Dear design office,

We are a university geodesy group that flies survey receivers and cameras over peat bogs and glaciers. Batteries bring us home far too early. We want a hydrogen fuel cell hexacopter that we and our partner institutes can build, open and alter ourselves, 30 a year.

It should carry 2 kg of instruments for 90 minutes in still air, with 1,200 W net from the fuel cell system on a 44 V supply, and weigh 12 kg without instruments. Each rotor should give 75 N at full throttle, so that gusts don't pin it down. With its rotors turning it must fit a 2.6 m landing square, and its shelter is 0.9 m high. We land on stubble, so keep 120 mm free underneath, and expect touchdowns at 1.2 m/s with everything aboard. We fly in air up to 25 °C and in drizzle.

Some things are fixed. Our gas supplier exchanges 5.6 litre, 350 bar cylinders, 156 ± 2 mm across and 392 mm long, with an M18 x 1.5 neck. We must be able to change one in the field without opening the aircraft. Our camera mounts clamp on two 12 mm round rails, 156 mm apart, and slide off forward. The satellite survey antenna is 134 mm across, takes four M3 screws on an 80 mm circle and needs free sky. Its receiver and an inertial instrument of 63 x 130 x 38 mm ride near it. All of this counts towards the 2 kg.

Leaking hydrogen must not collect inside. A person beside the aircraft, and the pilot by radio, must each be able to stop the rotors and the gas.

Parts should cost no more than €35,000 an aircraft without our instruments, and any tooling has to pay for itself within the first 30.

Kind regards

The designer's answer:

**Ninety minutes on one cylinder**

The cylinder is fixed, so I start with its gas: 130 g, of which I count on 125 g. I expect the aircraft to come out at 13.35 kg, so with 2 kg aboard it flies at 15.35 kg. That is 150.6 N, or 25.1 N a rotor.

The propeller size settles the power. Six 29-inch (740 mm) discs have 2.58 m², so the ideal hover power is 150.6^1.5 / √(2 × 1.225 × 2.58) = 735 W. At 56% through propeller, motor and controller that is about 1,310 W. That is already a little over the 1,200 W asked for, and a 26-inch propeller would need some 150 W more. A 34-inch one, with the same 36 mm between tips, spans 2.66 m, more than the landing square's side. A 32-inch one fits with about 45 mm to spare on each side and would save power, but I keep the shorter, lighter arms of the 29-inch.

The stack has 76 cells and gives 1,380 W. Pump, blower and electronics take about 140 W, which leaves 1,240 W net. A small 12-cell battery shares the 44 V bus through a hybrid card. It covers starts and gusts, and holds 80 Wh, about three minutes of hover.

Each motor drives its propeller directly. Hover needs 0.8 N m at about 1,900 rpm, against 1.5 N m rated. Full thrust takes 2.4 N m at 3,300 rpm, which is 25 A at 0.095 N m/A. Six of those draw 5 kW at the shafts, or 113 A before losses. The battery gives 135 A, so full throttle lasts seconds. Two 6801 bearings carry each shaft, and the thrust passes through a shim and circlip under the lower one.

**Arms that stay out of tune**

In a hover the rotors turn at about 32 Hz, and the arms must not ring there. The free span from collar to motor is 494 mm, with about 0.47 kg at its end. A 30 mm tube of 7075 with a 1.5 mm wall rings at 35 Hz, right beside the hover. A 3 mm wall brings 43 Hz but adds 1.6 kg over six arms compared with carbon.

So the arms are bought roll-wrapped carbon tube, 30 outside and 27 inside, with a stiffness of 180 GPa along the tube. That gives 3EI/L³ = 61 N/mm and 56 Hz on a rigid root. Full thrust bends an arm 1.2 mm. With the root's own give and a filled radiator I estimate 46 Hz.

In the frame, only the arms are carbon. The price aim and the partners' own workshops point to phenolic laminate, cut on a router: 2.5 mm for the hub's plates, and 2 mm for its webs and the mast's deck and ring. The legs are 7075 tube. This costs mass, and I come back to it below.

The hub is two plates 45 mm apart. An arm at full thrust puts 75 N × 0.56 m = 42 N m into them, about 0.9 kN of push in the upper plate and as much pull in the lower. Milled 6061 root blocks carry it, each on eight M3 screws and two dowels. Two screws and two finger locks free an arm, and its leads unplug behind a hatch. The locks are staggered differently for the two spin directions, so an arm locks only in a root of its own hand.

At 2 mm the upper plate's bars should buckle at only 1.3 times full thrust, and a touchdown would put 80 MPa into the plates, against 100 MPa for poor laminate. Aircraft practice asks for 1.5 times in both cases, so both plates are 2.5 mm thick: buckling rises with the cube, to about 2.5 times full thrust, and the touchdown stress falls to about 65 MPa.

**Gas below, stack above, heat outside**

Inside the dome the cylinder would be protected, but every change would mean lifting the dome off its twelve screws. I sling it under the hub instead. Four milled saddles and two steel straps hold it, and a printed fork over the neck, open downward, stops it from sliding. To change it, one undoes four captive screws, a self-sealing coupling and a sensor lead. The shut-off valve and regulator are one unit in the cylinder's neck, and the sponge strips under the straps are stuck on, so each full cylinder has to come with its own set.

The straps' ends are sprung, because the cylinder's girth varies and it swells on filling. At nominal girth each end pulls with 60 N, so the four hold the 2.27 kg cylinder and regulator up to 10.8 g. The smallest cylinder is held only to about 9 g, and may dip from its saddles for a moment in the hardest landing, so stronger springs must go in.

The stack gives off about as much heat as power: 87 g/h × 33.3 Wh/g − 1,450 W = 1.45 kW. A fan-cooled radiator under the dome would need a face about 250 mm square and would compete with stack, battery and humidifier. On the two side arms the rotors supply the wind, about 4.9 m/s at the disc. Four flat brazed cores lie there, with 0.45 m² of fin between them. At 60 W/m²K they would run 54 K above the air if all of it were in the wind. The inner 40 mm or so of each core lies outside the disc, so they will run hotter.

Hydrogen rises, so the upper plate is windowed and the dome has a 36 mm vent in its crown, under a rain cowl. On the crown itself the antenna would cover that vent and sit only about 50 mm above the highest blade tips. A four-post mast carries it some 300 mm above the rotor hubs, with receiver, instrument and modem on a deck below.

**Landing**

I count on 15 mm of give in soles, legs and hub. The rotors still carry the weight at touchdown, so the feet take 15.35 × 1.2² / 0.015 = 1,470 N. I reckon with 400 N a leg, and with nearly 11 g on whatever hangs from the hub. The leg tube, 20 × 0.7, sees about 205 MPa where it leaves its socket, well inside 7075-T6, which yields at about 500 MPa. Two webs tenoned between the plates run from leg to leg and take the shear.

**Making and wiring it**

At 30 a year no casting or moulding die pays. Plates are routed, most metal pieces milled or turned, and brackets printed in PA12. The dome is vacuum formed in 0.8 mm ASA over a single mould, which is why it has 2.6° of draft and a wide shoulder.

An 8 AWG pair takes the bus from the card to a distribution board in the middle of the hub. From there each arm has its own fuse and plug, and its leads run inside the tube to a controller in the motor pod. Coolant hoses lie on top of the side arms. The regulator on the cylinder brings the gas down to 0.5 bar, and the hydrogen solenoid sits outside on the rear panel, so that when it shuts, no gas is fed into the hub.

The lower plate is built up with boards, card and root blocks. The upper plate is built up apart with stack, pump and battery, and closes the hub. Legs, arms, panels, rails, cylinder and radiators follow, then the dome with its mast, and the propellers last. Six screwed panels give access afterwards. The side arms also need their hoses undone.

**Against the brief**

- Mass 12 kg: missed, at an estimated 13.35 kg. The laminate plates and aluminium legs are the price of cheap, home-made pieces. Together they weigh about 1.2 kg, so carbon can't save 1.35 kg: would about 13.65 kg, with the changes below, still suit you?
- 90 minutes with 2 kg: missed narrowly. 125 g at 87 g/h last 86 minutes; up to about 1.55 kg it holds. The 32-inch propeller must go on after all: even 0.3 kg heavier, in arms, propellers and motors, the aircraft hovers on 1,310 × 29/32 × (15.65/15.35)^1.5 = 1,220 W, and the gas lasts 92 minutes. That is only 2% to spare, so the power has to be measured in a hover. Full thrust then takes 2.4 × 32/29 = 2.65 N m, or 28 A, so stronger motors must go on too. The longer arms' stiffness has to be worked out again.
- 1,200 W net at 44 V: to be tested. I estimate 1,240 W, a margin of only 3%. The hover with full payload asks the stack for 1,450 W, 5% over its nominal output. The 32-inch propellers should bring that down to 1,220 + 140 = 1,360 W, just under it, which the hover measurement has to confirm.
- 75 N a rotor: to be tested on a thrust stand, with the 32-inch propellers and the stronger motors.
- 2.6 m square: met, 2.29 m, and about 2.51 m with the 32-inch propellers. 0.9 m shelter: met, 0.80 m. 120 mm free underneath: met, 147 mm under the straps.
- Touchdown at 1.2 m/s: to be tested, with the stronger strap springs. I estimate 65 MPa in the plates, against 100 MPa for poor laminate. That rests on the 15 mm of give, so the give under 400 N a leg has to be measured first.
- 25 °C: missed. The coolant would reach about 79 °C with every fin in the wind. With the inner 40 mm of each 268 mm core outside it, that becomes 25 + 54 × 268/228 = 88 °C, and cells of this kind commonly stand about 80 °C. On the longer arms the cores must move outward as far as the motor mounts let them, and be widened until the fins in the wind hold the coolant to what the cells allow.
- Drizzle: to be tested. The hub's boards are varnished, since the panels don't seal it. The mast board stands in the open and must be varnished too.
- Cylinder change from outside: open. Everything comes undone from outside, but each full cylinder has to be fitted beforehand with its own valve, regulator and sponge strips: will your supplier fill and exchange them like that?
- Rails: met, 12 mm round, 156 mm apart and free at the front. Antenna: met, four M3 screws on an 80 mm circle, with nothing above it. Instruments: met, the 63 x 130 x 38 mm one has its own shelf below the antenna's level, beside the receiver and a little higher.
- Hydrogen venting: to be tested with a leak.
- Stopping by radio, and by a person beside the aircraft: to be tested. A switch at the tail cuts drives and gas, but while the rotors turn, a hand has to reach in under the blades to get to it. So whoever stands there carries a hand-held radio stop. Its own receiver in the hub trips the hybrid card, which takes the power off the drives and off the board that holds the hydrogen solenoid open. Its 10 mW (10 dBm) at 868 MHz lose 57 dB over 20 m, so −47 dBm arrive where the receiver needs −100 dBm. That leaves 53 dB for the person, the hub and the carbon in between; the range has to be tested.
- €35,000: not costed. Laminate, stock tube and printed brackets serve it. Tooling: not costed; the dome's mould is the main item. The parts' price, and what the mould saves over 30 domes, have to be worked out before release.

Other weak spots remain. At 2 mm the hub's plates would flex under the arms at an estimated 16 to 32 Hz. At 2.5 mm they are 1.25 to 1.95 times as stiff, which puts these notes between 18 and 45 Hz, with the hover still among them. The mast rings at 19 to 27 Hz, which the rotors pass on the way up. The 32-inch propellers hover at about 32 × (29/32)² × √(15.65/15.35) = 27 Hz, right on the mast's highest note, so the notes of hub and mast must be worked out again and kept clear of that speed. The strap springs work close to their limit on the largest cylinder, so the stronger ones need more travel as well. The first aircraft gets a tap test and a tethered run-up before it flies free.

The model below doesn't yet have the 32-inch propellers with their arms and motors, the moved and widened cores, the stronger strap springs, the varnish on the mast board, or a hub and mast that stay quiet in the hover. These hold up its release.

design.py (build123d, millimetres) builds the pieces and their assembly, and ends with product, the parts list, where each made piece names the folder of its shop programs. Its other words: bodies: what moves as one, the first standing still; joins: how the copies of a body hold; joints: a tree, each at 0 in the pose drawn; cables: drawn only; order: each copy with the way it comes from, and how far; show: about six seconds of the product at work; yearly: how many are made in a year; spec: the ratings, loads, sizes and flows of such a product; drives: what moves each axis; tools: tool points with their payload; balances: it walks, flies, swims or balances. Part 1 of 5:

FILE: design.py
"""Hydrogen fuel cell hexacopter: six rotors, a liquid-cooled 1200 W stack under a dome, a slung cylinder and an antenna mast."""

import math
from functools import cache

from build123d import *


# Threads: pitch and clearance hole
PITCH = {2: 0.4, 2.5: 0.45, 3: 0.5, 4: 0.7, 5: 0.8, 6: 1, 18: 1.5}
CLEAR = {2: 2.4, 2.5: 2.9, 3: 3.4, 4: 4.5, 5: 5.5}
TAPPING_D, TAPPING_PILOT = 2.9, 2.3
DOWEL_D, DOWEL_L, SLIP = 3, 8, 0.1  # dowels, and the play of what is pushed together by hand
BROACH_HOLE, BROACH_KNURL = 4.2, 4.6  # for an M3 broaching nut

# Hub: two plates with the root blocks and two shear webs between them
PLATE = 2
HUB_PLATE = 2.5  # the hub's own two plates, against buckling and hard landings
HUB_Z, HUB_GAP = 307.5, 45
HUB_FLAT, HUB_TIP = 220, 240
FLOOR_Z = HUB_Z + HUB_PLATE
ROOF_Z = FLOOR_Z + HUB_GAP
TOP_Z = ROOF_Z + HUB_PLATE
PANEL_IN, PANEL_T, PANEL_L, PANEL_PLAY = 211, 1.2, 146, 0.4
RIM_POST, REAR_POST_X = 6, 37  # behind the middle of each panel, and on both sides of the neck fork behind the rear one
HUB_SPACERS = [(x * side, y * side) for x, y in ((73, 44), (-73, 44), (150, 12)) for side in (1, -1)] + [(26, 92), (-26, 92), (66, -84), (-66, -84)]
WEB_X, WEB_L, WEB_WINDOW, WEB_PITCH, WEB_TENON, WEB_PLAY, WEB_RELIEF = 100, 280, 34, 46, 12, 0.2, 3.2
GROMMET_HOLE, SWITCH_HOLE, STOP_X, MAIN_X = 10, 6.2, -50, -24  # rear panel
SOLENOID_AT, REAR_GROMMET, REAR_SCREW_UP = (52, 14), (15, 8), 11  # across and up from the rear panel's middle
PUCK_XY, PUCK_D, PUCK_H, PUCK_FOOT = (211, -165), 64, 10, 4
TONGUE_W, TONGUE_D, TONGUE_HEADING, PUCK_SCREW, PUCK_LEAD = 22, 40, 150, 11, 10
PUCK_BAR, PUCK_BAR_END, PUCK_BAR_SCREWS = (8, 5), 4, (61, 105)  # under each tongue, whose own note then lies above 100 Hz, clear of the rotors

# Arms
ARM_ANGLES = range(0, 360, 60)
ARM_R, ARM_Z, DIHEDRAL = 240, 332, 6.5
ARM_D, ARM_WALL = 30, 1.5  # stock carbon tube, whose wall puts the arm's own note above the rotors' speed in a hover
ARM_BORE, PIN_HOLE = ARM_D + 0.1, 3.3  # the clamps before they are drawn shut, and the tube's locating holes
MOTOR_S = 546  # along the arm, from the hub's corner
ROOT_IN, ROOT_OUT, ROOT_W = -23, -3, 40
UPPER_SCREW_R, LOWER_SCREW_R, ROOT_SCREW_Y = (223, 231), (223, 234), 15.5
ROOT_STOP, ROOT_WAY, ROOT_POCKET_W, ROOT_FRONT = -21, 22, 24, 1.5  # the tube's seat, the cable way and the pockets
COLLAR_D, COLLAR_END, KEEL = 32.5, 52, 16.5
LUG_W, LUG_FROM, LUG_DROP, LUG_SCREW_S, LUG_SCREW_DROP = 12, 30, 25.5, (36, 46), 21
SLIT, SAW_D, SAW_DROP, SAW_STOP = 1.5, 50, 37, 25
BLEND = 6.5
LOCK_D, LOCK_H, LOCK_THREAD, LOCK_RELIEF, DOG_D, DOG_L = 12, 5, 4.9, 1, 3, 2
CLOCKWISE_LOCKS, ANTICLOCKWISE_LOCKS = (-15, -11), (-10, -16)  # left and right, staggered: an arm locks one way up, in a root of its own hand
ARM_PLUG_R, ARM_PLUG_UP, ARM_PLUG_D, ARM_PLUG_L, ARM_SOCKET_L, ARM_SOCKET_SCREW = 174, 11, 10.5, 13, 18, 5  # beside the hatches

# Motor mount, about the motor's axis
POD_D, POD_LOW, POD_TOP, POD_WALL, POD_ROOF, POD_CHAMFER = 70, -3, 11, 1.2, 1.5, 1.5
CHAMFER_SWEEP = 130
SOCKET_END, SOCKET_FACE, SOCKET_STOP = -90, -38, -40
EAR_OUT, EAR_H, EAR_END, EAR_SCREW_X, EAR_SCREW_Y = 25.5, 10, -66, (-84, -73), 21
PAD_OUT, PAD_H, PIN_X = 19.5, 8, -78
NECK_WAY, NECK_WAY_Z, NECK_BLEND = ARM_PLUG_D + 1, 3.6, 5.5  # the arm's plug passes
PHASE_X, PHASE_SLOT = -28.5, (14, 5)
COVER_T, COVER_BOSS, COVER_BOSS_H = 1.2, (30, 26), 3.8
COVER_SCREW_R, COVER_SCREW_ANGLES = 30.5, (72, 130, 230, 288)
LAMP_X, LAMP_PITCH, LAMP_D = 26, 9.5, 6
LIGHT_R, LIGHT_FROM, LIGHT_SCREW, LIGHT_LIFT = 31, 16, (20, 18.5), 4.5
ESC_SIZE, ESC_X = (38, 26, 7), -5
BOARD_T = 1.6
ARM_L = MOTOR_S + SOCKET_STOP - ROOT_STOP

# Motor: outrunner, stator 78 x 8, 36 slots, 42 poles
BASE_D, BASE_TOP, BASE_PILOT = 62, 19, 24
BASE_BOLT_R, BASE_WEB, BASE_SPOKE, BASE_RIM, BASE_SKIRT = 18, 17, 7, 25.7, 1.2
STATOR_D, STATOR_BORE, STATOR_Z, STATOR_H, STATOR_LEDGE, SLOTS = 78, 54, 22, 8, 57, 36
BEARING_D, BEARING_BORE, BEARING_W = 21, 12, 5  # bearing 6801
BEARING_SEAT, JOURNAL = BEARING_D + 0.02, BEARING_BORE - 0.02  # all rings slide on in retaining compound, so that no force passes through the balls
BEARING_Z, SPACER_L, LIP_D = POD_TOP - 1, 10, 19
BEARING_TOP = BEARING_Z + 2 * BEARING_W + SPACER_L
SHIM_T, CIRCLIP_T, CIRCLIP_GROOVE = 0.5, 1, 11.5  # DIN 988, chosen in tenths to take out the end play, and DIN 471
SHAFT_Z, SHAFT_BORE, SHAFT_HEAD, SHAFT_HEAD_H, BELL_BORE, SHAFT_GRIP = 7, 9.5, 15, 2, 12.5, 0.05
BELL_D, RING_BORE, RING_Z, RING_TOP, POLES, AIR_GAP = 85, 82.4, 20, 33, 42, 0.3
BELL_RIM, BELL_TOP, BELL_HUB, BELL_SPOKES, BELL_SPOKE_W = 35, 39, 28, 6, 5
BELL_UNDER, BELL_ROOM, BELL_HUB_Z = 33.5, 80, 32
ADAPTER_TOP, PROP_SPIGOT, PROP_BOLT_R, PROP_HUB_H, CAP_T = 53, 10, 10, 9, 2.5  # propeller seat 4 x M3 on 20
GLUE_PLAY = 0.04

# Propeller 29 x 9.5: radius, leading edge, chord, thickness, blade angle, rise
BLADE = [(10, 11, 22, 8, 0, 0), (28, 12, 24, 7, 8, 0), (48, 16, 36, 6, 19, 0), (70, 22, 59, 5.5, 23, 0), (95, 26, 70, 5.5, 21, 0), (140, 27, 69, 5, 16, 1),
         (200, 25, 62, 4.2, 11.5, 2), (260, 20, 51, 3.4, 9, 3), (315, 15, 38, 2.6, 8, 4), (352, 9, 26, 2, 7, 5), (370, 2, 12, 1.4, 7, 5)]
PROP_ANGLES = (5, 57, 175, 70, 32, 63)

# Radiators: a core on each side of the two side arms
RADIATOR_ARMS, RADIATOR_S, HEADER_S = (0, 3), 273, 143
CORE_Y, CORE_W, CORE_H, FIN_T, FIN_PITCH, FIN_COUNT = 51, 58, 10, 0.2, 2.5, 108
CORE_TUBE_D, CORE_TUBE_WALL, CORE_TUBE_PITCH, CORE_TUBE_IN = 5, 0.5, 20, 2.5
HEADER_W, GALLERY_D, GALLERY_L, BRAZE_GAP = 10, 6, 53, 0.05
PLUG_HEAD, PLUG_L, SPIGOT_L, SPIGOT_BARB, SPIGOT_BORE = 9, 4, 16, 7.4, 4
BRACKET_L, BRACKET_MID, BRACKET_END, BRACKET_SCREW_Y, BRACKET_GAP, BRACKET_SEAT = 168, 18, 14, 19, 0.5, 12.5
BRACKET_LIP, BRACKET_WEB = 1.5, 1.2
CORE_TUBE_L = 2 * (HEADER_S - HEADER_W / 2 + CORE_TUBE_IN)
FIN_L = (FIN_COUNT - 1) * FIN_PITCH + FIN_T
COOLANT_HOSE, AIR_HOSE, GAS_HOSE = 9.5, 13, 6
HOSE_Y, HOSE_OVER_COLLAR, HOSE_OVER_TUBE = 5, 29.8, 22
ELBOW_S, ELBOW_LEG, ELBOW_HUB, ELBOW_LEAN = 178, 13, 4.5, 35  # the loop that joins an arm's two cores
COOLANT_BORE, EAR_CLAMP_W, EAR_CLAMP_T, HOSE_SQUEEZE = 6.35, 5, 0.5, 0.6
SLEEVE_S = HEADER_S + HEADER_W / 2 + 3
SLEEVE_L = ELBOW_S - ELBOW_HUB - SLEEVE_S - 0.3

# Legs
LEG_XY, LEG_SPLAY, LEG_HEADING = (108, 156), 20, 30
LEG_D, LEG_WALL = 20, 0.7
LEG_SOCKET_D, LEG_SOCKET_L, LEG_HEAD_D, LEG_HEAD_L = 26, 42, 30, 9
LEG_SEAT, LEG_PIN_Z, LEG_DOWEL_X, LEG_TAP, LEG_WASHER_T = 13, -32, 9, 10.5, 2
PILLAR_D, PILLAR_WAIST, PILLAR_FLANGE, PILLAR_SPIGOT, PILLAR_SPIGOT_H = 24, 11, 2, 7, 1.5
FOOT_D, FOOT_L, FOOT_EDGE = 25, 26, 2
FOOT_SOLE = 14  # the landing spring
LEG_L = (HUB_Z - FOOT_EDGE - (FOOT_D / 2 - FOOT_EDGE) * math.sin(math.radians(LEG_SPLAY))) / math.cos(math.radians(LEG_SPLAY)) + FOOT_EDGE
LEG_TUBE_L = LEG_L - FOOT_SOLE - LEG_SEAT

# Cylinder 5.6 l, 350 bar, 392 long, neck M18 x 1.5
TANK_D, TANK_Z, TANK_FROM, TANK_TO, TANK_END = 156, 227, -45, 193, 62
TANK_WALL, TANK_SHOULDER, NECK_D, NECK_END = 4, 78, 30, 285
REGULATOR_D, REGULATOR_L, FILL_ANGLE, FILL_L = 64, 30, 29, 128
HANDWHEEL_D, OUTLET_Z, OUTLET_L, COUPLING_D, COUPLING_L, COUPLING_STEM = 34, 11, 44, 10, 10, 7
FORK_W, FORK_PLAY, FORK_ARM_T, FORK_POST_L, FORK_ARM_H = 44, 0.5, 10, 22, 26  # the fork over the neck
FORK_UPPER, FORK_LOWER, INSERT_D, INSERT_L = [(0, 195), (0, 205)], [(0, 205), (0, 215)], 4, 6
STRAP_Y, STRAP_W, STRAP_T, STRAP_BEND, STRAP_TAB, STRAP_SCREW_X = (10, 125), 20, 0.3, 1, 92, 85
LINER_T, LINER_W, LINER_SQUEEZE, LINER_WRAP = 2, 30, 0.7, 350
STRAP_BAR_T, STRAP_TAP, STRAP_GAP, STRAP_SHOULDER, STRAP_SHOULDER_L = 3, 10, 2, 5, 25
STRAP_HEEL, STRAP_HEEL_W, STRAP_HOLE = 95, 4, 6.2  # the bar rocks on its heel, clear of the screw, as the cylinder's girth varies and swells
SPRING_WIRE, SPRING_D, SPRING_COILS, SPRING_FREE = 1.6, 8.8, 8, 24.5  # 90 N each, 60 N at a strap's end: the four hold the cylinder up at 10 g
SPRING_L = STRAP_SHOULDER_L - STRAP_GAP - STRAP_T - STRAP_BAR_T
SADDLE_T, SADDLE_X, SADDLE_Z, SADDLE_SCREW_X = 7, (32, 98), 264, (42, 92)
SADDLE_WINDOWS = {16: (61, 69), 11: (78, 73), 10: (76, 44.5), 8: (91.5, 60)}
CRADLE_R = TANK_D / 2 + LINER_T - LINER_SQUEEZE
STRAP_TOP = SADDLE_Z - STRAP_GAP - TANK_Z

# Payload rails, 12 mm on 156 centres, and the camera mount
RAIL_D, RAIL_WALL, RAIL_X, RAIL_Z, RAIL_Y = 12, 0.8, 78, 285, (-240, 20)
EYE_D, EYE_T, EYE_PLAY, EYE_SCREW, EYE_TAP, CLAMP_H = 19, 8, 0.1, 6, 5, 12
MOUNT_Y, MOUNT_R, CLAMP_Y = -171, 66, 52
HANGER_Y, CAMERA_PLATE_CUT = -100, 53  # the mount slides off forward, and sways clear of the cylinder
DAMPERS, DAMPER_R, DAMPER_H, DAMPER_HOLE = 16, 60, 19, 4
MOUNT_SPACER, MOUNT_SPACER_R = 10, 57
CARRIER_Z = RAIL_Z + CLAMP_H
DAMPER_RING_Z = CARRIER_Z - DAMPER_H - PLATE
CAMERA_PLATE_Z = DAMPER_RING_Z - MOUNT_SPACER - PLATE
CAMERA_Y, CAMERA_SIZE, PIVOT_DROP, CAMERA_DROP = -208, (68, 30, 48), 21, 13
FINGER_T, FORK_FINGER_T, FINGER_R, FORK_SCREW_X = 3, 2.6, 7.5, 13  # action camera mount
BENT_ANTENNAS, STRAIGHT_ANTENNA = [(138, 134), (68, 196), (-154, -22)], (-109, -60)
SMA_D, SMA_HOLE, ANTENNA_KNEE, ANTENNA_L, ANTENNA_TILT = 6.35, 6.5, 20, 78, 35  # SMA bulkhead

# Dome
DOME_R, DOME_H, DOME_SHOULDER, DOME_DRAFT, DOME_WALL = 218, 188, 119, 2.6, 0.8
DOME_RIM, DOME_SCREW_R, DOME_SCREW_ANGLE, DOME_EAR, DOME_ROOT = 220.5, 227, 9, 6.5, 2
NOTCH_ANGLES, NOTCH_W, NOTCH_H, NOTCH_R = (0, 180, 300), 22, 27, 10
VENT_D, VENT_XY, COWL_D, COWL_RIM, COWL_H, COWL_WALL = 36, (0, 50), 58, 9, 17, 1  # the crown vent and its rain cowl
PORT_D, PORT_R, PORT_ANGLE = 20, 170, -20  # the coolant filler stands in it

# Mast
DECK_Z, DECK_R, DECK_CORNER, DECK_WINDOW = 548, 150, (-138, -143), 90
DECK_HOLES = [(104, 62, 20), (-104, 62, 20), (-104, 15, 24), (-100, -71, 28), (100, -15, 25), (94, -84, 16), (0, -122, 16)]
POST_XY, POST_D, RING_TOP_Z = (62, 128), 10, 754
POST_L = RING_TOP_Z - PLATE - DECK_Z - PLATE
POST_SEAT_Z, POST_WALL, POST_PLUG_L, POST_PLUG_HEAD = 528, 0.7, 11, 1
DOME_WASHER_D, DOME_WASHER_T, DOME_WASHER_BOSS, MAST_SLEEVE = 64, 1.8, 16, 8  # bonded under the dome; a metal sleeve takes the screw's pull
MAST_RINGS, MAST_SPOKES, MAST_SPOKE_W, MAST_HUB = ((150, 138), (107, 95), (62, 54)), 8, 11, 24
GROUND_D, GROUND_T, GROUND_LIFT, GROUND_SCREW_R, RADOME_SCREW_R = 204, 0.3, 5, 98, 40
RADOME_D, RADOME_H, COAX_HOLE = 134, 44, 14
STILT_X, STILT_Y, STILT_D, STILT_L, STILT_STUD, STILT_RELIEF = (-121, -97), (-122, -20), 6, 80, 7, 1.5
SIDE_BOX, SIDE_BOX_XY, SHELF_SIZE, SHELF_XY = (63, 130, 38), (-101, -62), (70, 138), (-103, -62)
MAST_BOARD, MAST_BOARD_XY, MAST_BOARD_LIFT, MAST_BOARD_HOLE = (112, 84), (0, -58), 30, (51.5, 37)
RECEIVER, RECEIVER_FOOT, RECEIVER_SCREW, RECEIVER_PLUGS = (92, 72, 32), 3, (36, 27), (-26, 0)
MAST_CABLE, POST_TIE_Z = 4, 645
MODEM, MODEM_XY, MODEM_SCREW = (56, 90, 24), (100, -15), 35

# Stack: 76 cells, standing on four buffers
CELLS, CELL_PITCH, CELL_SIZE = 76, 2, (110, 70)
COLLECTOR_T, INSULATOR_T, END_T, END_FLOOR, END_RIM, END_RIB = 0.5, 1.5, 10, 1.5, 2, 2.5
TIE_SLEEVE, TIE_X, TIE_LUG, TIE_L, SPRING_PACK = 4, 48, 4.5, 192, 4.2  # the rods' sleeves guide the layers
TIE_XY = [size / 2 + TIE_SLEEVE / 2 + SLIP for size in CELL_SIZE]
STACK_FOOT_X, STACK_FOOT_W, STACK_DROP, BUFFER_D, BUFFER_H, BUFFER_STUD = 30, 9, 52, 15, 15, 10
PORTS = {"coolant": (-40, 18, 8, COOLANT_BORE), "gas": (40, -18, 8, 4), "air": (38, 0, 12, 10)}  # across, up, the fitting's shank and its O-ring's bore, hose bore
TERMINAL_X, TERMINAL_Y, TERMINAL_W = -25, 55, 14
BARB_L, BARB_TOOTH, SEAL_CORD, PORT_FLANGE, PORT_FLANGE_T, PORT_GRIP = 25, 0.5, 2.5, 6, 1.5, 0.08
MONITOR, MONITOR_Y, LEAK_SENSOR = (CELLS * CELL_PITCH - 1, 28, 7), -19, (24, 20, 14)
PACK_END = CELLS * CELL_PITCH / 2
END_X = PACK_END + COLLECTOR_T + INSULATOR_T
STACK_Z = TOP_Z + BUFFER_H + STACK_DROP

# Auxiliaries on the upper plate
AIR_Y, AIR_Z, HUMIDIFIER_D, HUMIDIFIER_L, HUMIDIFIER_PORT, HOOP_X = 120, 402, 56, 124, 38, 54
HOOP_W, HOOP_WALL, HOOP_SCREW, HEAD_EAR, THREAD_EAR = 10, 3, 16, 5, 8
BLOWER_XY, BLOWER_D, BLOWER_LEG_R, FILTER_D, FILTER_H = (-140, 94), 66, 24, 54, 38
CAN_D, CUP_H, CUP_WALL, CUP_FLOOR, CUP_EAR = 44, 28, 2.5, 3, 28
PUMP_H, PUMP_HEADING, RESERVOIR, RETURN_PORTS = 88, 180, (40, 30, 46), [(-8, 33), (8, 33)]  # the reservoir stands on the inlet of the pump
FILLER_D, FILLER_TOP = 18, 520
GAS_XY, PURGE_HEADING, VALVE_SCREW = (136, 40), -90, (12, 24)
BYPASS, BYPASS_X, BYPASS_PORT, BYPASS_SCREW = (22, 44, 24), -167, (8, 9), 17
BATTERY, BATTERY_Y, PAD_T, BELT_W, BELT_T = (136, 48, 44), -128, 2, 20, 1.5
EXHAUST_XY, EXHAUST_LIFT = (-72, 186), 12
WIRE_HOLES = {"pump": (84, -62), "blower": (-84, 94), "purge": (-84, -62), "hot": (-84, 62)}
AIR_WINDOWS = [(0, -6, 68, 104), (0, 140, 66, 84), (0, -128, 58, 50), (0, -80, 100, 25), (62, 72, 48, 34), (-62, 72, 48, 34)]  # under the boards and the hybrid card
# Thrust squeezes the upper plate, so the bars between its windows are kept short against buckling.
WINDOWS = [(0, 0, 128, 104), (0, -78, 56, 32), (0, 72, 56, 24), (0, 166, 104, 30), (36, -185, 52, 40), (-36, -185, 52, 40), (0, -128, 84, 34), (0, 123, 84, 42),
           (140, 84, 52, 56), (-146, -80, 52, 40), (160, -58, 34, 34), (-140, 94, 26, 26), (-138, 40, 44, 30), (172, 38, 36, 22), (76, 96, 28, 18)]

# Electronics between the plates
BOARD_LIFT = 8
POWER_BOARD_FLAT, POWER_BOARD_HOLE_R = 62, 62
CELL_BOARD, CELL_BOARD_XY, CELL_BOARD_HOLE = (120, 72), (0, 135), (55, 31)
HYBRID, HYBRID_XY, HYBRID_SCREW = (90, 60, 17), (0, -128), (38, 23)
FAN_W, FAN_T, FAN_BORE, FAN_HUB, FAN_BLADES, FAN_SCREW, FAN_LIFT = 50, 10, 47, 25, 7, 20, 1  # under the card, over a window of the lower plate
SINK_L, SINK_H, SINK_FIN, SINK_PITCH, SINK_FINS = 64, 10, 0.8, 2.5, 20  # the card's heat sink
HYBRID_LIFT = FAN_LIFT + FAN_T + SINK_H
CARD_FACE, CARD_LEAD_Z = HYBRID_XY[1] + HYBRID[1] / 2, FLOOR_Z + HYBRID_LIFT + 6
POWER_PLUG, POWER_PLUG_X, POWER_PLUG_UP, POWER_SOCKET_L, POLE = (23, 18, 11), 28, HYBRID_LIFT + 6, 6, 5.5  # toward the front hatch
AUTOPILOT, AUTOPILOT_AT = (82, 50, 16), ((-142, 62), 90)
RADIO, RADIOS_AT = (50, 28, 12), [((160, 70), 110), ((33, 187), 0), ((-154, -82), 90), ((-122, -108), 90)]  # telemetry, fuel cell data, command, video
STOP_RECEIVER_XY = (154, -82)  # of the hand-held stop, in a case of the radios' size
CAMERA_LEAD_XY = (44, -178)

# Sockets on the boards, each from its board's middle
BUS_TERMINALS, BUS_TERMINAL = [(-8, -57), (8, -57)], (9.5, 9.5, 7)  # plus and minus
TERMINAL_PIN, TERMINAL_PIN_HOLE, TERMINAL_PIN_PITCH = 1.5, 1.6, 2.54
ARM_SOCKET, SIGNAL_SOCKET, THROTTLE_SOCKET, AVIONICS_SOCKET = (50, -4), (56, 10), (-4, 21), (13, 15)
CELL_SOCKETS = {"supply": (42, -29), "hybrid": (26, -30), "cells": (12, -30), "leak": (0, -30), "mast": (-14, -30), "autopilot": (-36, -30), "purge": (-54, -17), "hot": (-54, -2),
                "blower": (-54, 15), "pump": (54, -19), "cold": (54, 19), "cylinder pressure": (42, 30), "gas pressure": (24, 30), "solenoid": (10, 30), "radio": (-8, 30),
                "stop": (-40, 30)}
MAST_SOCKETS = {"supply": (-34, 36), "autopilot": (-16, 36), "receiver": (-47, 2), "instrument": (47, 14), "modem": (47, -14)}
AUTOPILOT_SOCKETS = [(x, y) for y in (-15, 15) for x in range(-32, 33, 16)]
LIGHT_PADS = [(19.5, 4.75), (19.5, -4.75)]
BUS_WIRE, BATTERY_WIRE, STACK_WIRE, ARM_WIRE, PHASE_WIRE = 6, 4.5, 3.7, 2.4, 2  # 8, 10, 12, 16 and 18 AWG, silicone
LEAD, THIN_LEAD, COAX = 3, 2, 2

LOW = (Align.CENTER, Align.CENTER, Align.MIN)
HIGH = (Align.CENTER, Align.CENTER, Align.MAX)
FLIP = Rot(180, 0, 0)


def polar(r, angle):
    return r * math.cos(math.radians(angle)), r * math.sin(math.radians(angle))


def around(r, count, start=0):
    return [polar(r, start + 360 * k / count) for k in range(count)]


def corners(x, y, centre=(0, 0)):
    return [(centre[0] + i * x, centre[1] + j * y) for i, j in ((1, 1), (-1, 1), (-1, -1), (1, -1))]


def turned_by(points, angle, centre=(0, 0)):
    """Points turned about the origin, then moved to centre."""
    c, s = polar(1, angle)
    return [(centre[0] + c * x - s * y, centre[1] + s * x + c * y) for x, y in points]


def half_section(*points):
    """The section of a round piece, as (radius, height), to revolve about Z."""
    with BuildSketch(Plane.XZ) as section:
        with BuildLine():
            Polyline(*points, close=True)
        make_face()
    return section.sketch


def inside_corners(sketch):
    """The hollow corners of a flat outline, where a cutter leaves its radius."""
    face, found = sketch.face(), []
    for corner in face.outer_wire().vertices():
        if sum(face.is_inside(Vector(corner) + Vector(*polar(0.2, angle))) for angle in range(7, 360, 15)) > 13:
            found.append(corner)
    return found


def rounded_off(sketch, r):
    """Pockets as a cutter of radius r leaves them."""
    with BuildSketch() as pockets:
        for face in sketch.faces():
            if face.area > 8 * r * r:
                add(offset(offset(face, -r, mode=Mode.PRIVATE), r, mode=Mode.PRIVATE))
    return pockets.sketch


@cache
def tapped(d, depth):
    """A blind tapped hole from z = 0 downward, with its run of tap drill."""
    with BuildPart() as hole:
        Cylinder(d / 2, depth, align=HIGH)
        Cylinder((d - PITCH[d]) / 2, depth + 3 * PITCH[d], align=HIGH)
    return hole.part


@cache
def dowel_hole():
    """Reamed from z = 0 downward, with its run of drill."""
    with BuildPart() as hole:
        Cylinder(DOWEL_D / 2, DOWEL_L - 1, align=HIGH)
        Cylinder(DOWEL_D / 2 - 0.1, DOWEL_L, align=HIGH)
    return hole.part


def rod(d, start, end):
    """A round bar or bore between two points."""
    way = Vector(end) - Vector(start)
    return Solid.make_cylinder(d / 2, way.length, Plane(origin=start, z_dir=way))


# Hole patterns that two pieces share
UPPER_SCREWS, LOWER_SCREWS, ROOT_DOWELS = [[(r, side * ROOT_SCREW_Y) for r in radii for side in (1, -1)] for radii in (UPPER_SCREW_R, LOWER_SCREW_R, [sum(LOWER_SCREW_R) / 2])]
ARM_SOCKET_SCREWS = [(-ARM_SOCKET_L / 2 + side * ARM_SOCKET_SCREW, 0) for side in (1, -1)]
UPPER_ROOT_HOLES, LOWER_ROOT_HOLES, ROOT_DOWEL_HOLES, ARM_SOCKET_HOLES = [[p for angle in ARM_ANGLES for p in turned_by(points, angle)]
                                                                          for points in (UPPER_SCREWS, LOWER_SCREWS, ROOT_DOWELS, turned_by(ARM_SOCKET_SCREWS, 0, (ARM_PLUG_R, 0)))]
REAR_POSTS = (REAR_POST_X, -REAR_POST_X)
PANEL_POSTS = [(angle + 30, aside) for angle in ARM_ANGLES for aside in (REAR_POSTS if angle == 60 else (0,))]
RIM_POSTS = [turned_by([(PANEL_IN - RIM_POST / 2, aside)], heading)[0] for heading, aside in PANEL_POSTS]
REAR_POST_HOLES = [(x, 0) for x in REAR_POSTS]
WEB_WINDOWS = [k * WEB_PITCH for k in range(-2, 3)]
WEB_TENONS = [(k + 0.5) * WEB_PITCH for k in range(-3, 3)]
DOME_HOLES = [polar(DOME_SCREW_R, angle + side * DOME_SCREW_ANGLE) for angle in ARM_ANGLES for side in (1, -1)]
LEG_HEADINGS = (LEG_HEADING, 180 - LEG_HEADING, 180 + LEG_HEADING, -LEG_HEADING)
LEG_DOWELS = [turned_by([(LEG_DOWEL_X, 0)], heading, xy)[0] for xy, heading in zip(corners(*LEG_XY), LEG_HEADINGS)]
SADDLE_HOLES = [(side * x, y) for y in STRAP_Y for side in (1, -1) for x in SADDLE_SCREW_X]
HANGER_XY = [(side * RAIL_X, HANGER_Y) for side in (1, -1)]
HANGER_HOLES = [(x + side * EYE_SCREW, y) for x, y in HANGER_XY for side in (1, -1)]
CLAMP_HOLES = [(x + side * EYE_SCREW, y) for x, y in corners(RAIL_X, CLAMP_Y) for side in (1, -1)]
MOUNT_SPACERS = around(MOUNT_SPACER_R, 4, 45 + 180 / DAMPERS)
FORK_HOLES = [(side * FORK_SCREW_X, CAMERA_Y - MOUNT_Y) for side in (1, -1)]
POWER_BOARD_HOLES = corners(*polar(POWER_BOARD_HOLE_R, 30))
TERMINAL_PINS = [((i - 1.5) * TERMINAL_PIN_PITCH, (j - 1.5) * TERMINAL_PIN_PITCH) for i in range(4) for j in range(4)]
FAN_HOLES = corners(FAN_SCREW, FAN_SCREW)
BOARD_SPACERS = POWER_BOARD_HOLES + corners(*CELL_BOARD_HOLE, CELL_BOARD_XY)
ANTENNA_HOLES = BENT_ANTENNAS + [STRAIGHT_ANTENNA]
PUCKS = [(side * PUCK_XY[0], PUCK_XY[1]) for side in (1, -1)]
PUCK_HEADINGS = (TONGUE_HEADING, 180 - TONGUE_HEADING)
PUCK_HOLES, PUCK_SPACERS, PUCK_BAR_HOLES = [[p for xy, heading in zip(PUCKS, PUCK_HEADINGS) for p in turned_by([(x, 0) for x in places], heading, xy)]
                                            for places in ((PUCK_SCREW, -PUCK_SCREW), PUCK_BAR_SCREWS[:1], PUCK_BAR_SCREWS[1:])]
PUCK_LEADS = [turned_by([(0, side * PUCK_LEAD)], heading, xy)[0] for xy, heading, side in zip(PUCKS, PUCK_HEADINGS, (1, -1))]
PUCK_BAR_ASIDE = turned_by([PUCK_XY], -TONGUE_HEADING)[0][1]
BUFFER_XY = corners(END_X + END_T / 2, STACK_FOOT_X)
HOOP_HOLES = corners(HOOP_X, HOOP_SCREW, (0, AIR_Y))
PUMP_XY = polar(PORT_R, PORT_ANGLE)
CUP_HOLES = turned_by([(CUP_EAR, 0), (-CUP_EAR, 0)], PUMP_HEADING, PUMP_XY)
BLOWER_LEGS = around(BLOWER_LEG_R, 3, 30)
VALVE_HOLES = [(0, -y) for y in VALVE_SCREW]
PURGE_XY = (-GAS_XY[0], -GAS_XY[1])
BYPASS_HOLES = [(0, BYPASS_SCREW), (0, -BYPASS_SCREW)]
UNIT_HOLES = [*turned_by(BLOWER_LEGS, 0, BLOWER_XY), *turned_by(VALVE_HOLES, PURGE_HEADING, PURGE_XY), *turned_by(BYPASS_HOLES, 0, (BYPASS_X, 0))]
COVER_HOLES = [polar(COVER_SCREW_R, angle) for angle in COVER_SCREW_ANGLES]
LAMPS = [(LAMP_X, k * LAMP_PITCH) for k in (-1, 0, 1)]
LIGHT_HOLES = [(LIGHT_SCREW[0], side * LIGHT_SCREW[1]) for side in (1, -1)]
BASE_HOLES = around(BASE_BOLT_R, 4, 45)
PROP_HOLES = around(PROP_BOLT_R, 4, 45)
CORE_TUBES = (-CORE_TUBE_PITCH, 0, CORE_TUBE_PITCH)
SEAL_BORES = {port: size[2] for port, size in PORTS.items()}
TIE_HOLES = [(i * (TIE_X if j else TIE_XY[0]), j * TIE_XY[1]) for i in (-1, 0, 1) for j in (-1, 0, 1) if i or j]
STILTS = [(x, y) for x in STILT_X for y in STILT_Y]
MAST_BOARD_SPACERS = corners(*MAST_BOARD_HOLE, MAST_BOARD_XY)
MODEM_HOLES = [(MODEM_XY[0], MODEM_XY[1] + side * MODEM_SCREW) for side in (1, -1)]
GROUND_HOLES = around(GROUND_SCREW_R, 4)
RADOME_HOLES = around(RADOME_SCREW_R, 4, 45)

HUB_IN_ARM = (Pos(ARM_R, 0, ARM_Z) * Rot(0, -DIHEDRAL, 0)).inverse()
PLATE_IN_LEG = Rot(0, LEG_SPLAY, 0)


# ---------------------------------------------------------------- hub


def hub_outline():
    with BuildSketch() as outline:
        RegularPolygon(HUB_FLAT, 6, major_radius=False)
        RegularPolygon(HUB_TIP, 6, major_radius=False, rotation=30, mode=Mode.INTERSECT)
        fillet(outline.vertices(), 4)
    return outline.sketch


def hub_openings():
    """What both plates have: screws of spacers and posts, the pillars' spigots, the webs' mortises and the exhaust."""
    with BuildSketch() as holes:
        with Locations(*HUB_SPACERS, *RIM_POSTS, *PUCK_SPACERS):
            Circle(CLEAR[3] / 2)
        with Locations(*corners(*LEG_XY)):
            Circle((PILLAR_SPIGOT + SLIP) / 2)
        with Locations(*[(side * WEB_X, y) for side in (1, -1) for y in WEB_TENONS]):
            SlotCenterToCenter(WEB_TENON - 3 * WEB_PLAY, PLATE + WEB_PLAY, rotation=90)
        with Locations(EXHAUST_XY):
            Circle(AIR_HOSE / 2 + 2)
    return holes.sketch


def make_lower_plate():
    with BuildPart() as plate:
        with BuildSketch():
            add(hub_outline())
            add(hub_openings(), mode=Mode.SUBTRACT)
            with Locations(*LOWER_ROOT_HOLES, *ARM_SOCKET_HOLES, *FORK_LOWER, *SADDLE_HOLES, *HANGER_HOLES, *BOARD_SPACERS, *corners(*HYBRID_SCREW, HYBRID_XY)):
                Circle(CLEAR[3] / 2, mode=Mode.SUBTRACT)
            with Locations(*LEG_DOWELS, *ROOT_DOWEL_HOLES):
                Circle((DOWEL_D + SLIP) / 2, mode=Mode.SUBTRACT)
            with Locations(*ANTENNA_HOLES):
                Circle(SMA_HOLE / 2, mode=Mode.SUBTRACT)
            with Locations(CAMERA_LEAD_XY, PURGE_XY):
                Circle(GROMMET_HOLE / 2, mode=Mode.SUBTRACT)
            for x, y, length, width in AIR_WINDOWS:
                with Locations((x, y)):
                    RectangleRounded(length, width, 12, mode=Mode.SUBTRACT)
        extrude(amount=HUB_PLATE)
    return plate.part


def make_upper_plate():
    with BuildPart() as plate:
        with BuildSketch() as flat:
            add(hub_outline())
            for xy, heading in zip(PUCKS, PUCK_HEADINGS):  # tongues for the satellite pucks
                with Locations(Location(xy, heading)):
                    Circle(TONGUE_D / 2)
                    Rectangle(2 * TONGUE_D, TONGUE_W, align=(Align.MIN, Align.CENTER))
            fillet(inside_corners(flat), 5)
            add(hub_openings(), mode=Mode.SUBTRACT)
            for x, y, length, width in WINDOWS:
                with Locations((x, y)):
                    RectangleRounded(length, width, 8, mode=Mode.SUBTRACT)
            with Locations(*[(0, BATTERY_Y + side * (BATTERY[1] + BELT_T) / 2) for side in (1, -1)]):
                SlotOverall(BELT_W + 0.6, 4, mode=Mode.SUBTRACT)
            for d, points in ((CLEAR[3], UPPER_ROOT_HOLES + FORK_UPPER + PUCK_HOLES + PUCK_BAR_HOLES + HOOP_HOLES + CUP_HOLES + UNIT_HOLES), (CLEAR[4], BUFFER_XY), (BROACH_HOLE, DOME_HOLES),
                              (8, [*PUCK_LEADS, PURGE_XY]), (GROMMET_HOLE, [GAS_XY, *WIRE_HOLES.values()])):
                with Locations(*points):
                    Circle(d / 2, mode=Mode.SUBTRACT)
        extrude(amount=HUB_PLATE)
    return plate.part


def make_hub_web():
    """Stands from leg to leg, tenoned into both plates, and takes the shear of a landing; the cables pass its windows."""
    with BuildPart() as web:
        with BuildSketch():
            Rectangle(WEB_L, HUB_GAP)
            with Locations(*[(x, 0) for x in WEB_TENONS]):
                Rectangle(WEB_TENON, HUB_GAP + 2 * (HUB_PLATE - WEB_PLAY))
            with Locations(*[p for x in WEB_TENONS for p in corners((WEB_TENON + WEB_RELIEF) / 2, HUB_GAP / 2, (x, 0))]):
                Circle(WEB_RELIEF / 2, mode=Mode.SUBTRACT)
            with Locations(*[(x, 0) for x in WEB_WINDOWS]):
                Circle(WEB_WINDOW / 2, mode=Mode.SUBTRACT)
        extrude(amount=PLATE)
    return web.part


def panel_outline(screw_up=0):
    """A hatch to the boards and plugs: the plates keep it from turning about its one screw."""
    with BuildSketch() as outline:
        RectangleRounded(PANEL_L, HUB_GAP - PANEL_PLAY, 1)
        with Locations((0, screw_up)):
            Circle(CLEAR[3] / 2, mode=Mode.SUBTRACT)
    return outline.sketch


def make_side_panel():
    with BuildPart() as panel:
        extrude(panel_outline(), amount=PANEL_T, dir=(0, 0, 1))
    return panel.part


def make_puck_panel():
    """Notched for a puck's bar; turned over, it serves the other side."""
    with BuildPart() as panel:
        with BuildSketch():
            add(panel_outline())
            with Locations((PUCK_BAR_ASIDE, HUB_GAP / 2)):
                RectangleRounded(PUCK_BAR[0] + 3, 2 * PUCK_BAR[1] + 2, 2.2, mode=Mode.SUBTRACT)
        extrude(amount=PANEL_T)
    return panel.part


def make_rear_panel():
    """Carries the switches and, on its outside, the hydrogen solenoid, with a rim post beside each; the neck fork passes its notch."""
    solenoid = (-SOLENOID_AT[0], SOLENOID_AT[1])
    with BuildPart() as panel:
        with BuildSketch():
            add(panel_outline(REAR_SCREW_UP))
            with Locations((0, -HUB_GAP / 2)):
                RectangleRounded(FORK_ARM_T + 2, 2 * FORK_ARM_H + 3, 2.2, mode=Mode.SUBTRACT)
            for d, points in ((GROMMET_HOLE, [(-REAR_GROMMET[0], REAR_GROMMET[1])]), (SWITCH_HOLE, [(-STOP_X, 0), (-MAIN_X, 0)]), (8, [solenoid]),
                              (CLEAR[3], turned_by(VALVE_HOLES, 0, solenoid) + REAR_POST_HOLES)):
                with Locations(*points):
                    Circle(d / 2, mode=Mode.SUBTRACT)
        extrude(amount=PLATE)
    return panel.part


def make_puck_bar():
    """Along x from the puck's axis into the hub, under z = 0."""
    with BuildPart() as bar:
        with Locations((-PUCK_SCREW - PUCK_BAR_END, 0)):
            Box(PUCK_SCREW + PUCK_BAR_SCREWS[1] + 2 * PUCK_BAR_END, *PUCK_BAR, align=(Align.MIN, Align.CENTER, Align.MAX))
        with Locations((PUCK_SCREW, 0), (-PUCK_SCREW, 0), (PUCK_BAR_SCREWS[0], 0)):
            Hole(CLEAR[3] / 2)
        with Locations((PUCK_BAR_SCREWS[1], 0)):
            Hole(3 / 2)
    return bar.part


def make_rim_post():
    """Ties the plates' rims together, and takes a panel's screw."""
    with BuildPart() as post:
        Box(RIM_POST, RIM_POST, HUB_GAP, align=LOW)
        with Locations(Pos(0, 0, HUB_GAP), FLIP):
            add(tapped(3, 7), mode=Mode.SUBTRACT)
        add(rod(3, (-RIM_POST, 0, HUB_GAP / 2), (RIM_POST, 0, HUB_GAP / 2)), mode=Mode.SUBTRACT)
    return post.part


def slit_cut(x_stop, x_end, y):
    """What the slitting saw takes, its centre running along x from x_end to x_stop, at height y."""
    with BuildSketch() as cut:
        with Locations(((x_stop + x_end) / 2, y)):
            SlotCenterToCenter(abs(x_end - x_stop), SAW_D)
    return cut.sketch


def root_block(locks):
    with BuildSketch() as collar:  # across the arm
        Circle(COLLAR_D / 2)
        Rectangle(LUG_W, LUG_DROP, align=(Align.CENTER, Align.MAX))
        fillet(inside_corners(collar), BLEND)
    with BuildSketch() as pockets:
        Rectangle(ROOT_POCKET_W, 2 * HUB_GAP)
        Circle(COLLAR_D / 2, mode=Mode.SUBTRACT)
    with BuildPart() as block:
        with Locations((ROOT_IN, 0, 0)):
            Box(ROOT_OUT - ROOT_IN, ROOT_W, 2 * HUB_GAP, align=(Align.MIN, Align.CENTER, Align.CENTER))
        extrude(Plane.YZ.offset(ROOT_IN) * rounded_off(pockets.sketch, 3.2), amount=ROOT_OUT - ROOT_FRONT - ROOT_IN, dir=(1, 0, 0), mode=Mode.SUBTRACT)
        extrude(Plane.YZ.offset(ROOT_OUT) * collar.sketch, amount=COLLAR_END - ROOT_OUT, dir=(1, 0, 0))
        with BuildSketch(Plane.XZ):  # the lug is cut back to a keel
            with Locations(((ROOT_OUT + LUG_FROM) / 2, -KEEL)):
                RectangleRounded(LUG_FROM - ROOT_OUT, 30, BLEND, align=(Align.CENTER, Align.MAX))
        extrude(amount=ROOT_W, both=True, mode=Mode.SUBTRACT)
        with Locations(HUB_IN_ARM * Pos(ARM_R, 0, FLOOR_Z)):  # the faces that the plates lie on
            Box(200, 200, HUB_GAP, align=LOW, mode=Mode.INTERSECT)
        with BuildSketch(Plane.XY):
            Polygon((ROOT_IN, 0), (COLLAR_END, 0), (COLLAR_END, ARM_BORE / 2 + 0.5), (COLLAR_END - 0.5, ARM_BORE / 2), (ROOT_STOP, ARM_BORE / 2), (ROOT_STOP, ROOT_WAY / 2),
                    (ROOT_IN, ROOT_WAY / 2), align=None)
        revolve(axis=Axis.X, mode=Mode.SUBTRACT)
        extrude(Plane.XZ * slit_cut(SAW_STOP, COLLAR_END + SAW_D, -SAW_DROP), amount=SLIT / 2, both=True, mode=Mode.SUBTRACT)
        for s in LUG_SCREW_S:
            for d, y0, y1 in ((3, -ROOT_W, 0), (CLEAR[3], 0, ROOT_W), (6, LUG_W / 2, ROOT_W)):
                add(rod(d, (s, y0, -LUG_SCREW_DROP), (s, y1, -LUG_SCREW_DROP)), mode=Mode.SUBTRACT)
        for s, side in zip(locks, (1, -1)):
            add(rod(4, (s, 0, 0), (s, side * ROOT_W, 0)), mode=Mode.SUBTRACT)
        for screws, z, way in ((UPPER_SCREWS, ROOF_Z, Pos()), (LOWER_SCREWS, FLOOR_Z, FLIP)):
            with Locations(*[HUB_IN_ARM * Pos(x, y, z) * way for x, y in screws]):
                add(tapped(3, 7), mode=Mode.SUBTRACT)
        with Locations(*[HUB_IN_ARM * Pos(x, y, FLOOR_Z) * FLIP for x, y in ROOT_DOWELS]):
            add(dowel_hole(), mode=Mode.SUBTRACT)
    return block.part


def make_root_block():
    return root_block(CLOCKWISE_LOCKS)


def make_anticlockwise_root_block():
    return root_block(ANTICLOCKWISE_LOCKS)


def make_lock_screw():
    """M4 with a knurled head; its plain point enters the arm tube and keeps it from twisting."""
    with BuildPart() as screw:
        revolve(half_section((0, LOCK_H), (LOCK_D / 2 - 1.5, LOCK_H), (LOCK_D / 2, LOCK_H - 1.5), (LOCK_D / 2, 0), (DOG_D / 2, 0), (DOG_D / 2, -LOCK_RELIEF), (4 / 2, -LOCK_RELIEF),
                             (4 / 2, -LOCK_THREAD + 0.5), (DOG_D / 2, -LOCK_THREAD), (DOG_D / 2, -LOCK_THREAD - DOG_L + 0.4), (DOG_D / 2 - 0.4, -LOCK_THREAD - DOG_L),
                             (0, -LOCK_THREAD - DOG_L)), Axis.Z)
    return screw.part


# ---------------------------------------------------------------- arms and motors


def tube(d, wall, length):
    with BuildPart() as stock:
        with BuildSketch():
            Circle(d / 2)
            Circle(d / 2 - wall, mode=Mode.SUBTRACT)
        extrude(amount=length)
    return stock.part

def arm_tube(locks):
    """Ends and holes are deburred and sealed with epoxy, which with the lacquer keeps the carbon off clamps and screws."""
    with BuildPart() as arm:
        add(tube(ARM_D, ARM_WALL, ARM_L))
        for z, side in ((locks[0] - ROOT_STOP, 1), (locks[1] - ROOT_STOP, -1), (ARM_L + PIN_X - SOCKET_STOP, -1)):
            add(rod(PIN_HOLE, (0, side * ARM_D, z), (0, 0, z)), mode=Mode.SUBTRACT)
    return arm.part


def make_arm_tube():
    return arm_tube(CLOCKWISE_LOCKS)


def make_anticlockwise_arm_tube():
    return arm_tube(ANTICLOCKWISE_LOCKS)


def make_motor_mount():
    with BuildSketch() as socket:  # across the arm
        Circle(COLLAR_D / 2)
        Rectangle(EAR_OUT, EAR_H, align=(Align.MIN, Align.CENTER))
        Rectangle(PAD_OUT + 3, PAD_H, align=(Align.MAX, Align.CENTER))
        fillet(inside_corners(socket), BLEND)
    with BuildSketch() as plan:
        Circle(POD_D / 2)
        Rectangle(-SOCKET_END, 2 * KEEL, align=(Align.MAX, Align.CENTER))
        with Locations((SOCKET_END, -PAD_OUT)):
            Rectangle(EAR_END - SOCKET_END, PAD_OUT + EAR_OUT, align=Align.MIN)
        with Locations((EAR_END, -PAD_OUT)):
            Rectangle(SOCKET_FACE - EAR_END + 10, PAD_OUT, align=Align.MIN)
        fillet(inside_corners(plan), NECK_BLEND)
    with BuildSketch() as room:
        Circle(POD_D / 2 - POD_WALL)
        with Locations(*COVER_HOLES):
            Circle(3.5, mode=Mode.SUBTRACT)
    with BuildPart() as mount:
        extrude(Plane.YZ.offset(SOCKET_END) * socket.sketch, amount=SOCKET_FACE - SOCKET_END, dir=(1, 0, 0))
        with Locations((SOCKET_FACE, 0, POD_LOW)):
            Box(2 * POD_D, 2 * POD_D, POD_TOP - POD_LOW, align=(Align.MIN, Align.CENTER, Align.MIN))
        extrude(plan.sketch, amount=COLLAR_D, both=True, mode=Mode.INTERSECT)
        rim = half_section((POD_D / 2 - POD_CHAMFER, POD_TOP), (POD_D / 2 + 1, POD_TOP - POD_CHAMFER - 1), (POD_D / 2 + 1, POD_TOP))
        revolve(Rot(0, 0, -CHAMFER_SWEEP) * rim, Axis.Z, 2 * CHAMFER_SWEEP, mode=Mode.SUBTRACT)
        with Locations(*[(*polar(POD_D / 2 + 1, side * CHAMFER_SWEEP), POD_TOP - POD_CHAMFER - 1) for side in (1, -1)]):  # where the chamfer runs out
            Cone(0, POD_CHAMFER + 1.9, POD_CHAMFER + 2, align=LOW, mode=Mode.SUBTRACT)
        extrude(Pos(0, 0, POD_LOW) * rounded_off(room.sketch, 3.2), amount=POD_TOP - POD_ROOF - POD_LOW, dir=(0, 0, 1), mode=Mode.SUBTRACT)
        with BuildSketch():
            Polygon((SOCKET_END, 0), (SOCKET_STOP, 0), (SOCKET_STOP, ARM_BORE / 2), (SOCKET_END + 0.5, ARM_BORE / 2), (SOCKET_END, ARM_BORE / 2 + 0.5), align=None)
        revolve(axis=Axis.X, mode=Mode.SUBTRACT)
        add(rod(NECK_WAY, (SOCKET_STOP, 0, NECK_WAY_Z), (3 - POD_D / 2 + POD_WALL, 0, NECK_WAY_Z)), mode=Mode.SUBTRACT)
        extrude(slit_cut(EAR_END - 4, SOCKET_END - SAW_D, SAW_DROP), amount=SLIT / 2, both=True, mode=Mode.SUBTRACT)
        for x in EAR_SCREW_X:
            for d, z0, z1 in ((3, 0, COLLAR_D), (CLEAR[3], -COLLAR_D, 0), (6, -COLLAR_D, -EAR_H / 2)):
                add(rod(d, (x, EAR_SCREW_Y, z0), (x, EAR_SCREW_Y, z1)), mode=Mode.SUBTRACT)
        add(rod(3, (PIN_X, -COLLAR_D, 0), (PIN_X, 0, 0)), mode=Mode.SUBTRACT)
        with BuildSketch(Plane.XY.offset(POD_TOP)):
            Circle((BASE_PILOT + SLIP) / 2)
            with Locations(*BASE_HOLES):
                Circle(CLEAR[4] / 2)
            with Locations((PHASE_X, 0)):
                SlotOverall(*PHASE_SLOT, rotation=90)
        extrude(amount=-POD_ROOF - 1, mode=Mode.SUBTRACT)
        with Locations(*[Pos(x, y, POD_LOW) * FLIP for x, y in COVER_HOLES]):
            add(tapped(2.5, 5.5), mode=Mode.SUBTRACT)
    return mount.part


def make_pod_cover():
    """Also the speed controller's heat sink. Its inner face is z = 0."""
    with BuildPart() as cover:
        Cylinder(POD_D / 2, COVER_T, align=HIGH)
        with BuildSketch(Plane.XY.offset(-COVER_T)):
            Circle(COVER_BOSS[0] / 2)
            Circle(COVER_BOSS[1] / 2, mode=Mode.SUBTRACT)
        extrude(amount=-COVER_BOSS_H)
        for d, points in ((CLEAR[2.5], COVER_HOLES), (LAMP_D + 0.2, LAMPS), (CLEAR[2], LIGHT_HOLES)):
            with Locations(*points):
                Hole(d / 2)
    return cover.part


def light_outline():
    with BuildSketch() as outline:
        Circle(LIGHT_R)
        with Locations((LIGHT_FROM, 0)):
            Rectangle(LIGHT_R, 2 * (LIGHT_SCREW[1] + 4), align=(Align.MIN, Align.CENTER), mode=Mode.INTERSECT)
        fillet(outline.vertices(), 1.5)
    return outline.sketch


def make_lens():
    with BuildPart() as lens:
        extrude(light_outline(), amount=1, dir=(0, 0, 1))
        with Locations(*LAMPS):
            Cylinder(LAMP_D / 2, COVER_T + 1.8, align=HIGH)
        fillet(lens.edges().group_by(Axis.Z)[0], 1.7)
        with Locations(*LIGHT_HOLES):
            Cylinder(2.6, LIGHT_LIFT, align=LOW)
            Hole(CLEAR[2] / 2)
    return lens.part


def make_light_board():
    with BuildPart() as board:
        extrude(light_outline(), amount=BOARD_T, dir=(0, 0, 1))
        with Locations(*LIGHT_HOLES):
            Hole(2.2 / 2)
    return board.part


def base_windows():
    with BuildSketch() as windows:
        Circle(BASE_D / 2 - BASE_SKIRT)
        Circle(BASE_PILOT / 2, mode=Mode.SUBTRACT)
        for angle in (45, -45):
            Rectangle(BASE_D, BASE_SPOKE, rotation=angle, mode=Mode.SUBTRACT)
    return rounded_off(windows.sketch, 3.2)


def make_motor_base():
    seat, core_top = (STATOR_BORE - GLUE_PLAY) / 2, STATOR_Z + STATOR_H
    with BuildPart() as base:
        revolve(half_section((BEARING_SEAT / 2, BEARING_Z + 0.3), (BEARING_SEAT / 2 + 0.3, BEARING_Z), (BASE_PILOT / 2, BEARING_Z), (BASE_PILOT / 2, POD_TOP), (BASE_D / 2, POD_TOP),
                             (BASE_D / 2, BASE_TOP), (STATOR_LEDGE / 2, BASE_TOP), (STATOR_LEDGE / 2, STATOR_Z), (seat, STATOR_Z), (seat, core_top + 0.5),
                             (seat - 0.5, core_top + 1), (LIP_D / 2, core_top + 1), (LIP_D / 2, BEARING_TOP), (BEARING_SEAT / 2, BEARING_TOP)), Axis.Z)
        with BuildSketch(Plane.XY.offset(BASE_WEB)):
            Circle(BASE_RIM)
            Circle(BASE_PILOT / 2, mode=Mode.SUBTRACT)
        extrude(amount=core_top, mode=Mode.SUBTRACT)
        extrude(base_windows(), amount=BASE_TOP - BASE_SKIRT, both=True, mode=Mode.SUBTRACT)
        with BuildSketch():  # the phase leads come up here
            with Locations((PHASE_X + 1, 0)):
                RectangleRounded(10, PHASE_SLOT[0] + 2, 3.2, align=(Align.MAX, Align.CENTER))
        extrude(amount=core_top, mode=Mode.SUBTRACT)
        with Locations(*BASE_HOLES):
            Hole(4 / 2)
    return base.part


def make_bearing_spacer():
    with BuildPart() as spacer:
        add(tube(BEARING_D - 0.1, 1, SPACER_L))
    return spacer.part


def make_motor_shaft():
    r, fit = JOURNAL / 2, (BELL_BORE + SHAFT_GRIP) / 2
    groove_top = BEARING_Z - SHIM_T + 0.1
    groove_low = groove_top - CIRCLIP_T - 0.1
    with BuildPart() as shaft:
        revolve(half_section((SHAFT_BORE / 2, SHAFT_Z), (r - 0.4, SHAFT_Z), (r, SHAFT_Z + 0.4), (r, groove_low), (CIRCLIP_GROOVE / 2, groove_low), (CIRCLIP_GROOVE / 2, groove_top),
                             (r, groove_top), (r, BEARING_TOP), (fit, BEARING_TOP + 0.5), (fit, BELL_TOP), (SHAFT_HEAD / 2, BELL_TOP), (SHAFT_HEAD / 2, BELL_TOP + SHAFT_HEAD_H - 0.3),
                             (SHAFT_HEAD / 2 - 0.3, BELL_TOP + SHAFT_HEAD_H), (SHAFT_BORE / 2, BELL_TOP + SHAFT_HEAD_H)), Axis.Z)
    return shaft.part


def make_bell():
    spigot, spigot_z = (RING_BORE - GLUE_PLAY) / 2, RING_TOP - 2
    with BuildSketch() as windows:
        Circle(BELL_ROOM / 2 - 1.5)
        Circle(BELL_HUB / 2 + 1, mode=Mode.SUBTRACT)
        with PolarLocations(0, BELL_SPOKES):
            Rectangle(BELL_D, BELL_SPOKE_W, align=(Align.MIN, Align.CENTER), mode=Mode.SUBTRACT)
    with BuildPart() as bell:
        revolve(half_section((BELL_BORE / 2, BEARING_TOP), (SHAFT_HEAD / 2, BEARING_TOP), (SHAFT_HEAD / 2, BELL_HUB_Z), (BELL_HUB / 2, BELL_HUB_Z), (BELL_HUB / 2, BELL_UNDER),
                             (BELL_ROOM / 2, BELL_UNDER), (BELL_ROOM / 2, spigot_z), (spigot - 0.3, spigot_z), (spigot, spigot_z + 0.3), (spigot, RING_TOP), (BELL_D / 2, RING_TOP),
                             (BELL_D / 2, BELL_RIM - 0.5), (BELL_D / 2 - 0.5, BELL_RIM), (BELL_HUB / 2 + 1, BELL_TOP), (BELL_BORE / 2 + 0.3, BELL_TOP),
                             (BELL_BORE / 2, BELL_TOP - 0.3)), Axis.Z)
        extrude(rounded_off(windows.sketch, 3.2), amount=2 * BELL_TOP, both=True, mode=Mode.SUBTRACT)
        with Locations(*PROP_HOLES):
            Hole(3 / 2)
    return bell.part


def make_propeller_adapter():
    r, recess, spigot = BELL_HUB / 2, SHAFT_HEAD / 2 + 0.03, PROP_SPIGOT / 2 - 0.03
    with BuildPart() as adapter:
        revolve(half_section((recess, BELL_TOP), (r - 1, BELL_TOP), (r - 1, BELL_TOP + 6), (r, BELL_TOP + 7), (r, ADAPTER_TOP), (spigot, ADAPTER_TOP), (spigot, ADAPTER_TOP + 3.5),
                             (spigot - 0.5, ADAPTER_TOP + 4), (3, ADAPTER_TOP + 4), (3, ADAPTER_TOP - 3), (recess, ADAPTER_TOP - 3)), Axis.Z)
        with Locations(*[(x, y, ADAPTER_TOP) for x, y in PROP_HOLES]):
            Hole(3.2 / 2)
    return adapter.part


def make_propeller_cap():
    with BuildPart() as cap:
        Cylinder(BELL_HUB / 2, CAP_T, align=LOW)
        chamfer(cap.edges().sort_by(Axis.Z)[-1], 0.8)
        Hole(6 / 2)
        with Locations(*PROP_HOLES):
            Hole(3.2 / 2)
    return cap.part


# ---------------------------------------------------------------- radiators


def make_fin_stack():
    """Plates with a flange at each end, stacked along z."""
    with BuildPart() as fins:
        with BuildSketch():
            Rectangle(CORE_W, CORE_H)
            with Locations(*[(x, 0) for x in CORE_TUBES]):
                Circle(CORE_TUBE_D / 2, mode=Mode.SUBTRACT)
        extrude(amount=FIN_L)
        with Locations(*[(0, 0, FIN_T + k * FIN_PITCH) for k in range(FIN_COUNT - 1)]):
            Box(CORE_W - 2 * FIN_T, 2 * CORE_H, FIN_PITCH - FIN_T, align=LOW, mode=Mode.SUBTRACT)
    return fins.part


def make_core_tube():
    with BuildPart() as core_tube:
        add(tube(CORE_TUBE_D, CORE_TUBE_WALL, CORE_TUBE_L))
    return core_tube.part


def make_header():
    """Along x, away from the arm; the core lies toward -z and the hose toward +z."""
    with BuildPart() as header:
        Box(CORE_W, HEADER_W, HEADER_W)
        add(rod(GALLERY_D, (CORE_W / 2, 0, 0), (CORE_W / 2 - GALLERY_L, 0, 0)), mode=Mode.SUBTRACT)
        with Locations(Pos(CORE_W / 2 - GALLERY_L, 0, 0) * Rot(0, -90, 0)):  # the drill's point
            Cone(GALLERY_D / 2, 0, 0.3 * GALLERY_D, align=LOW, mode=Mode.SUBTRACT)
        for x in CORE_TUBES:
            add(rod(CORE_TUBE_D + BRAZE_GAP, (x, 0, -HEADER_W), (x, 0, HEADER_W if x < 0 else 0)), mode=Mode.SUBTRACT)
    return header.part
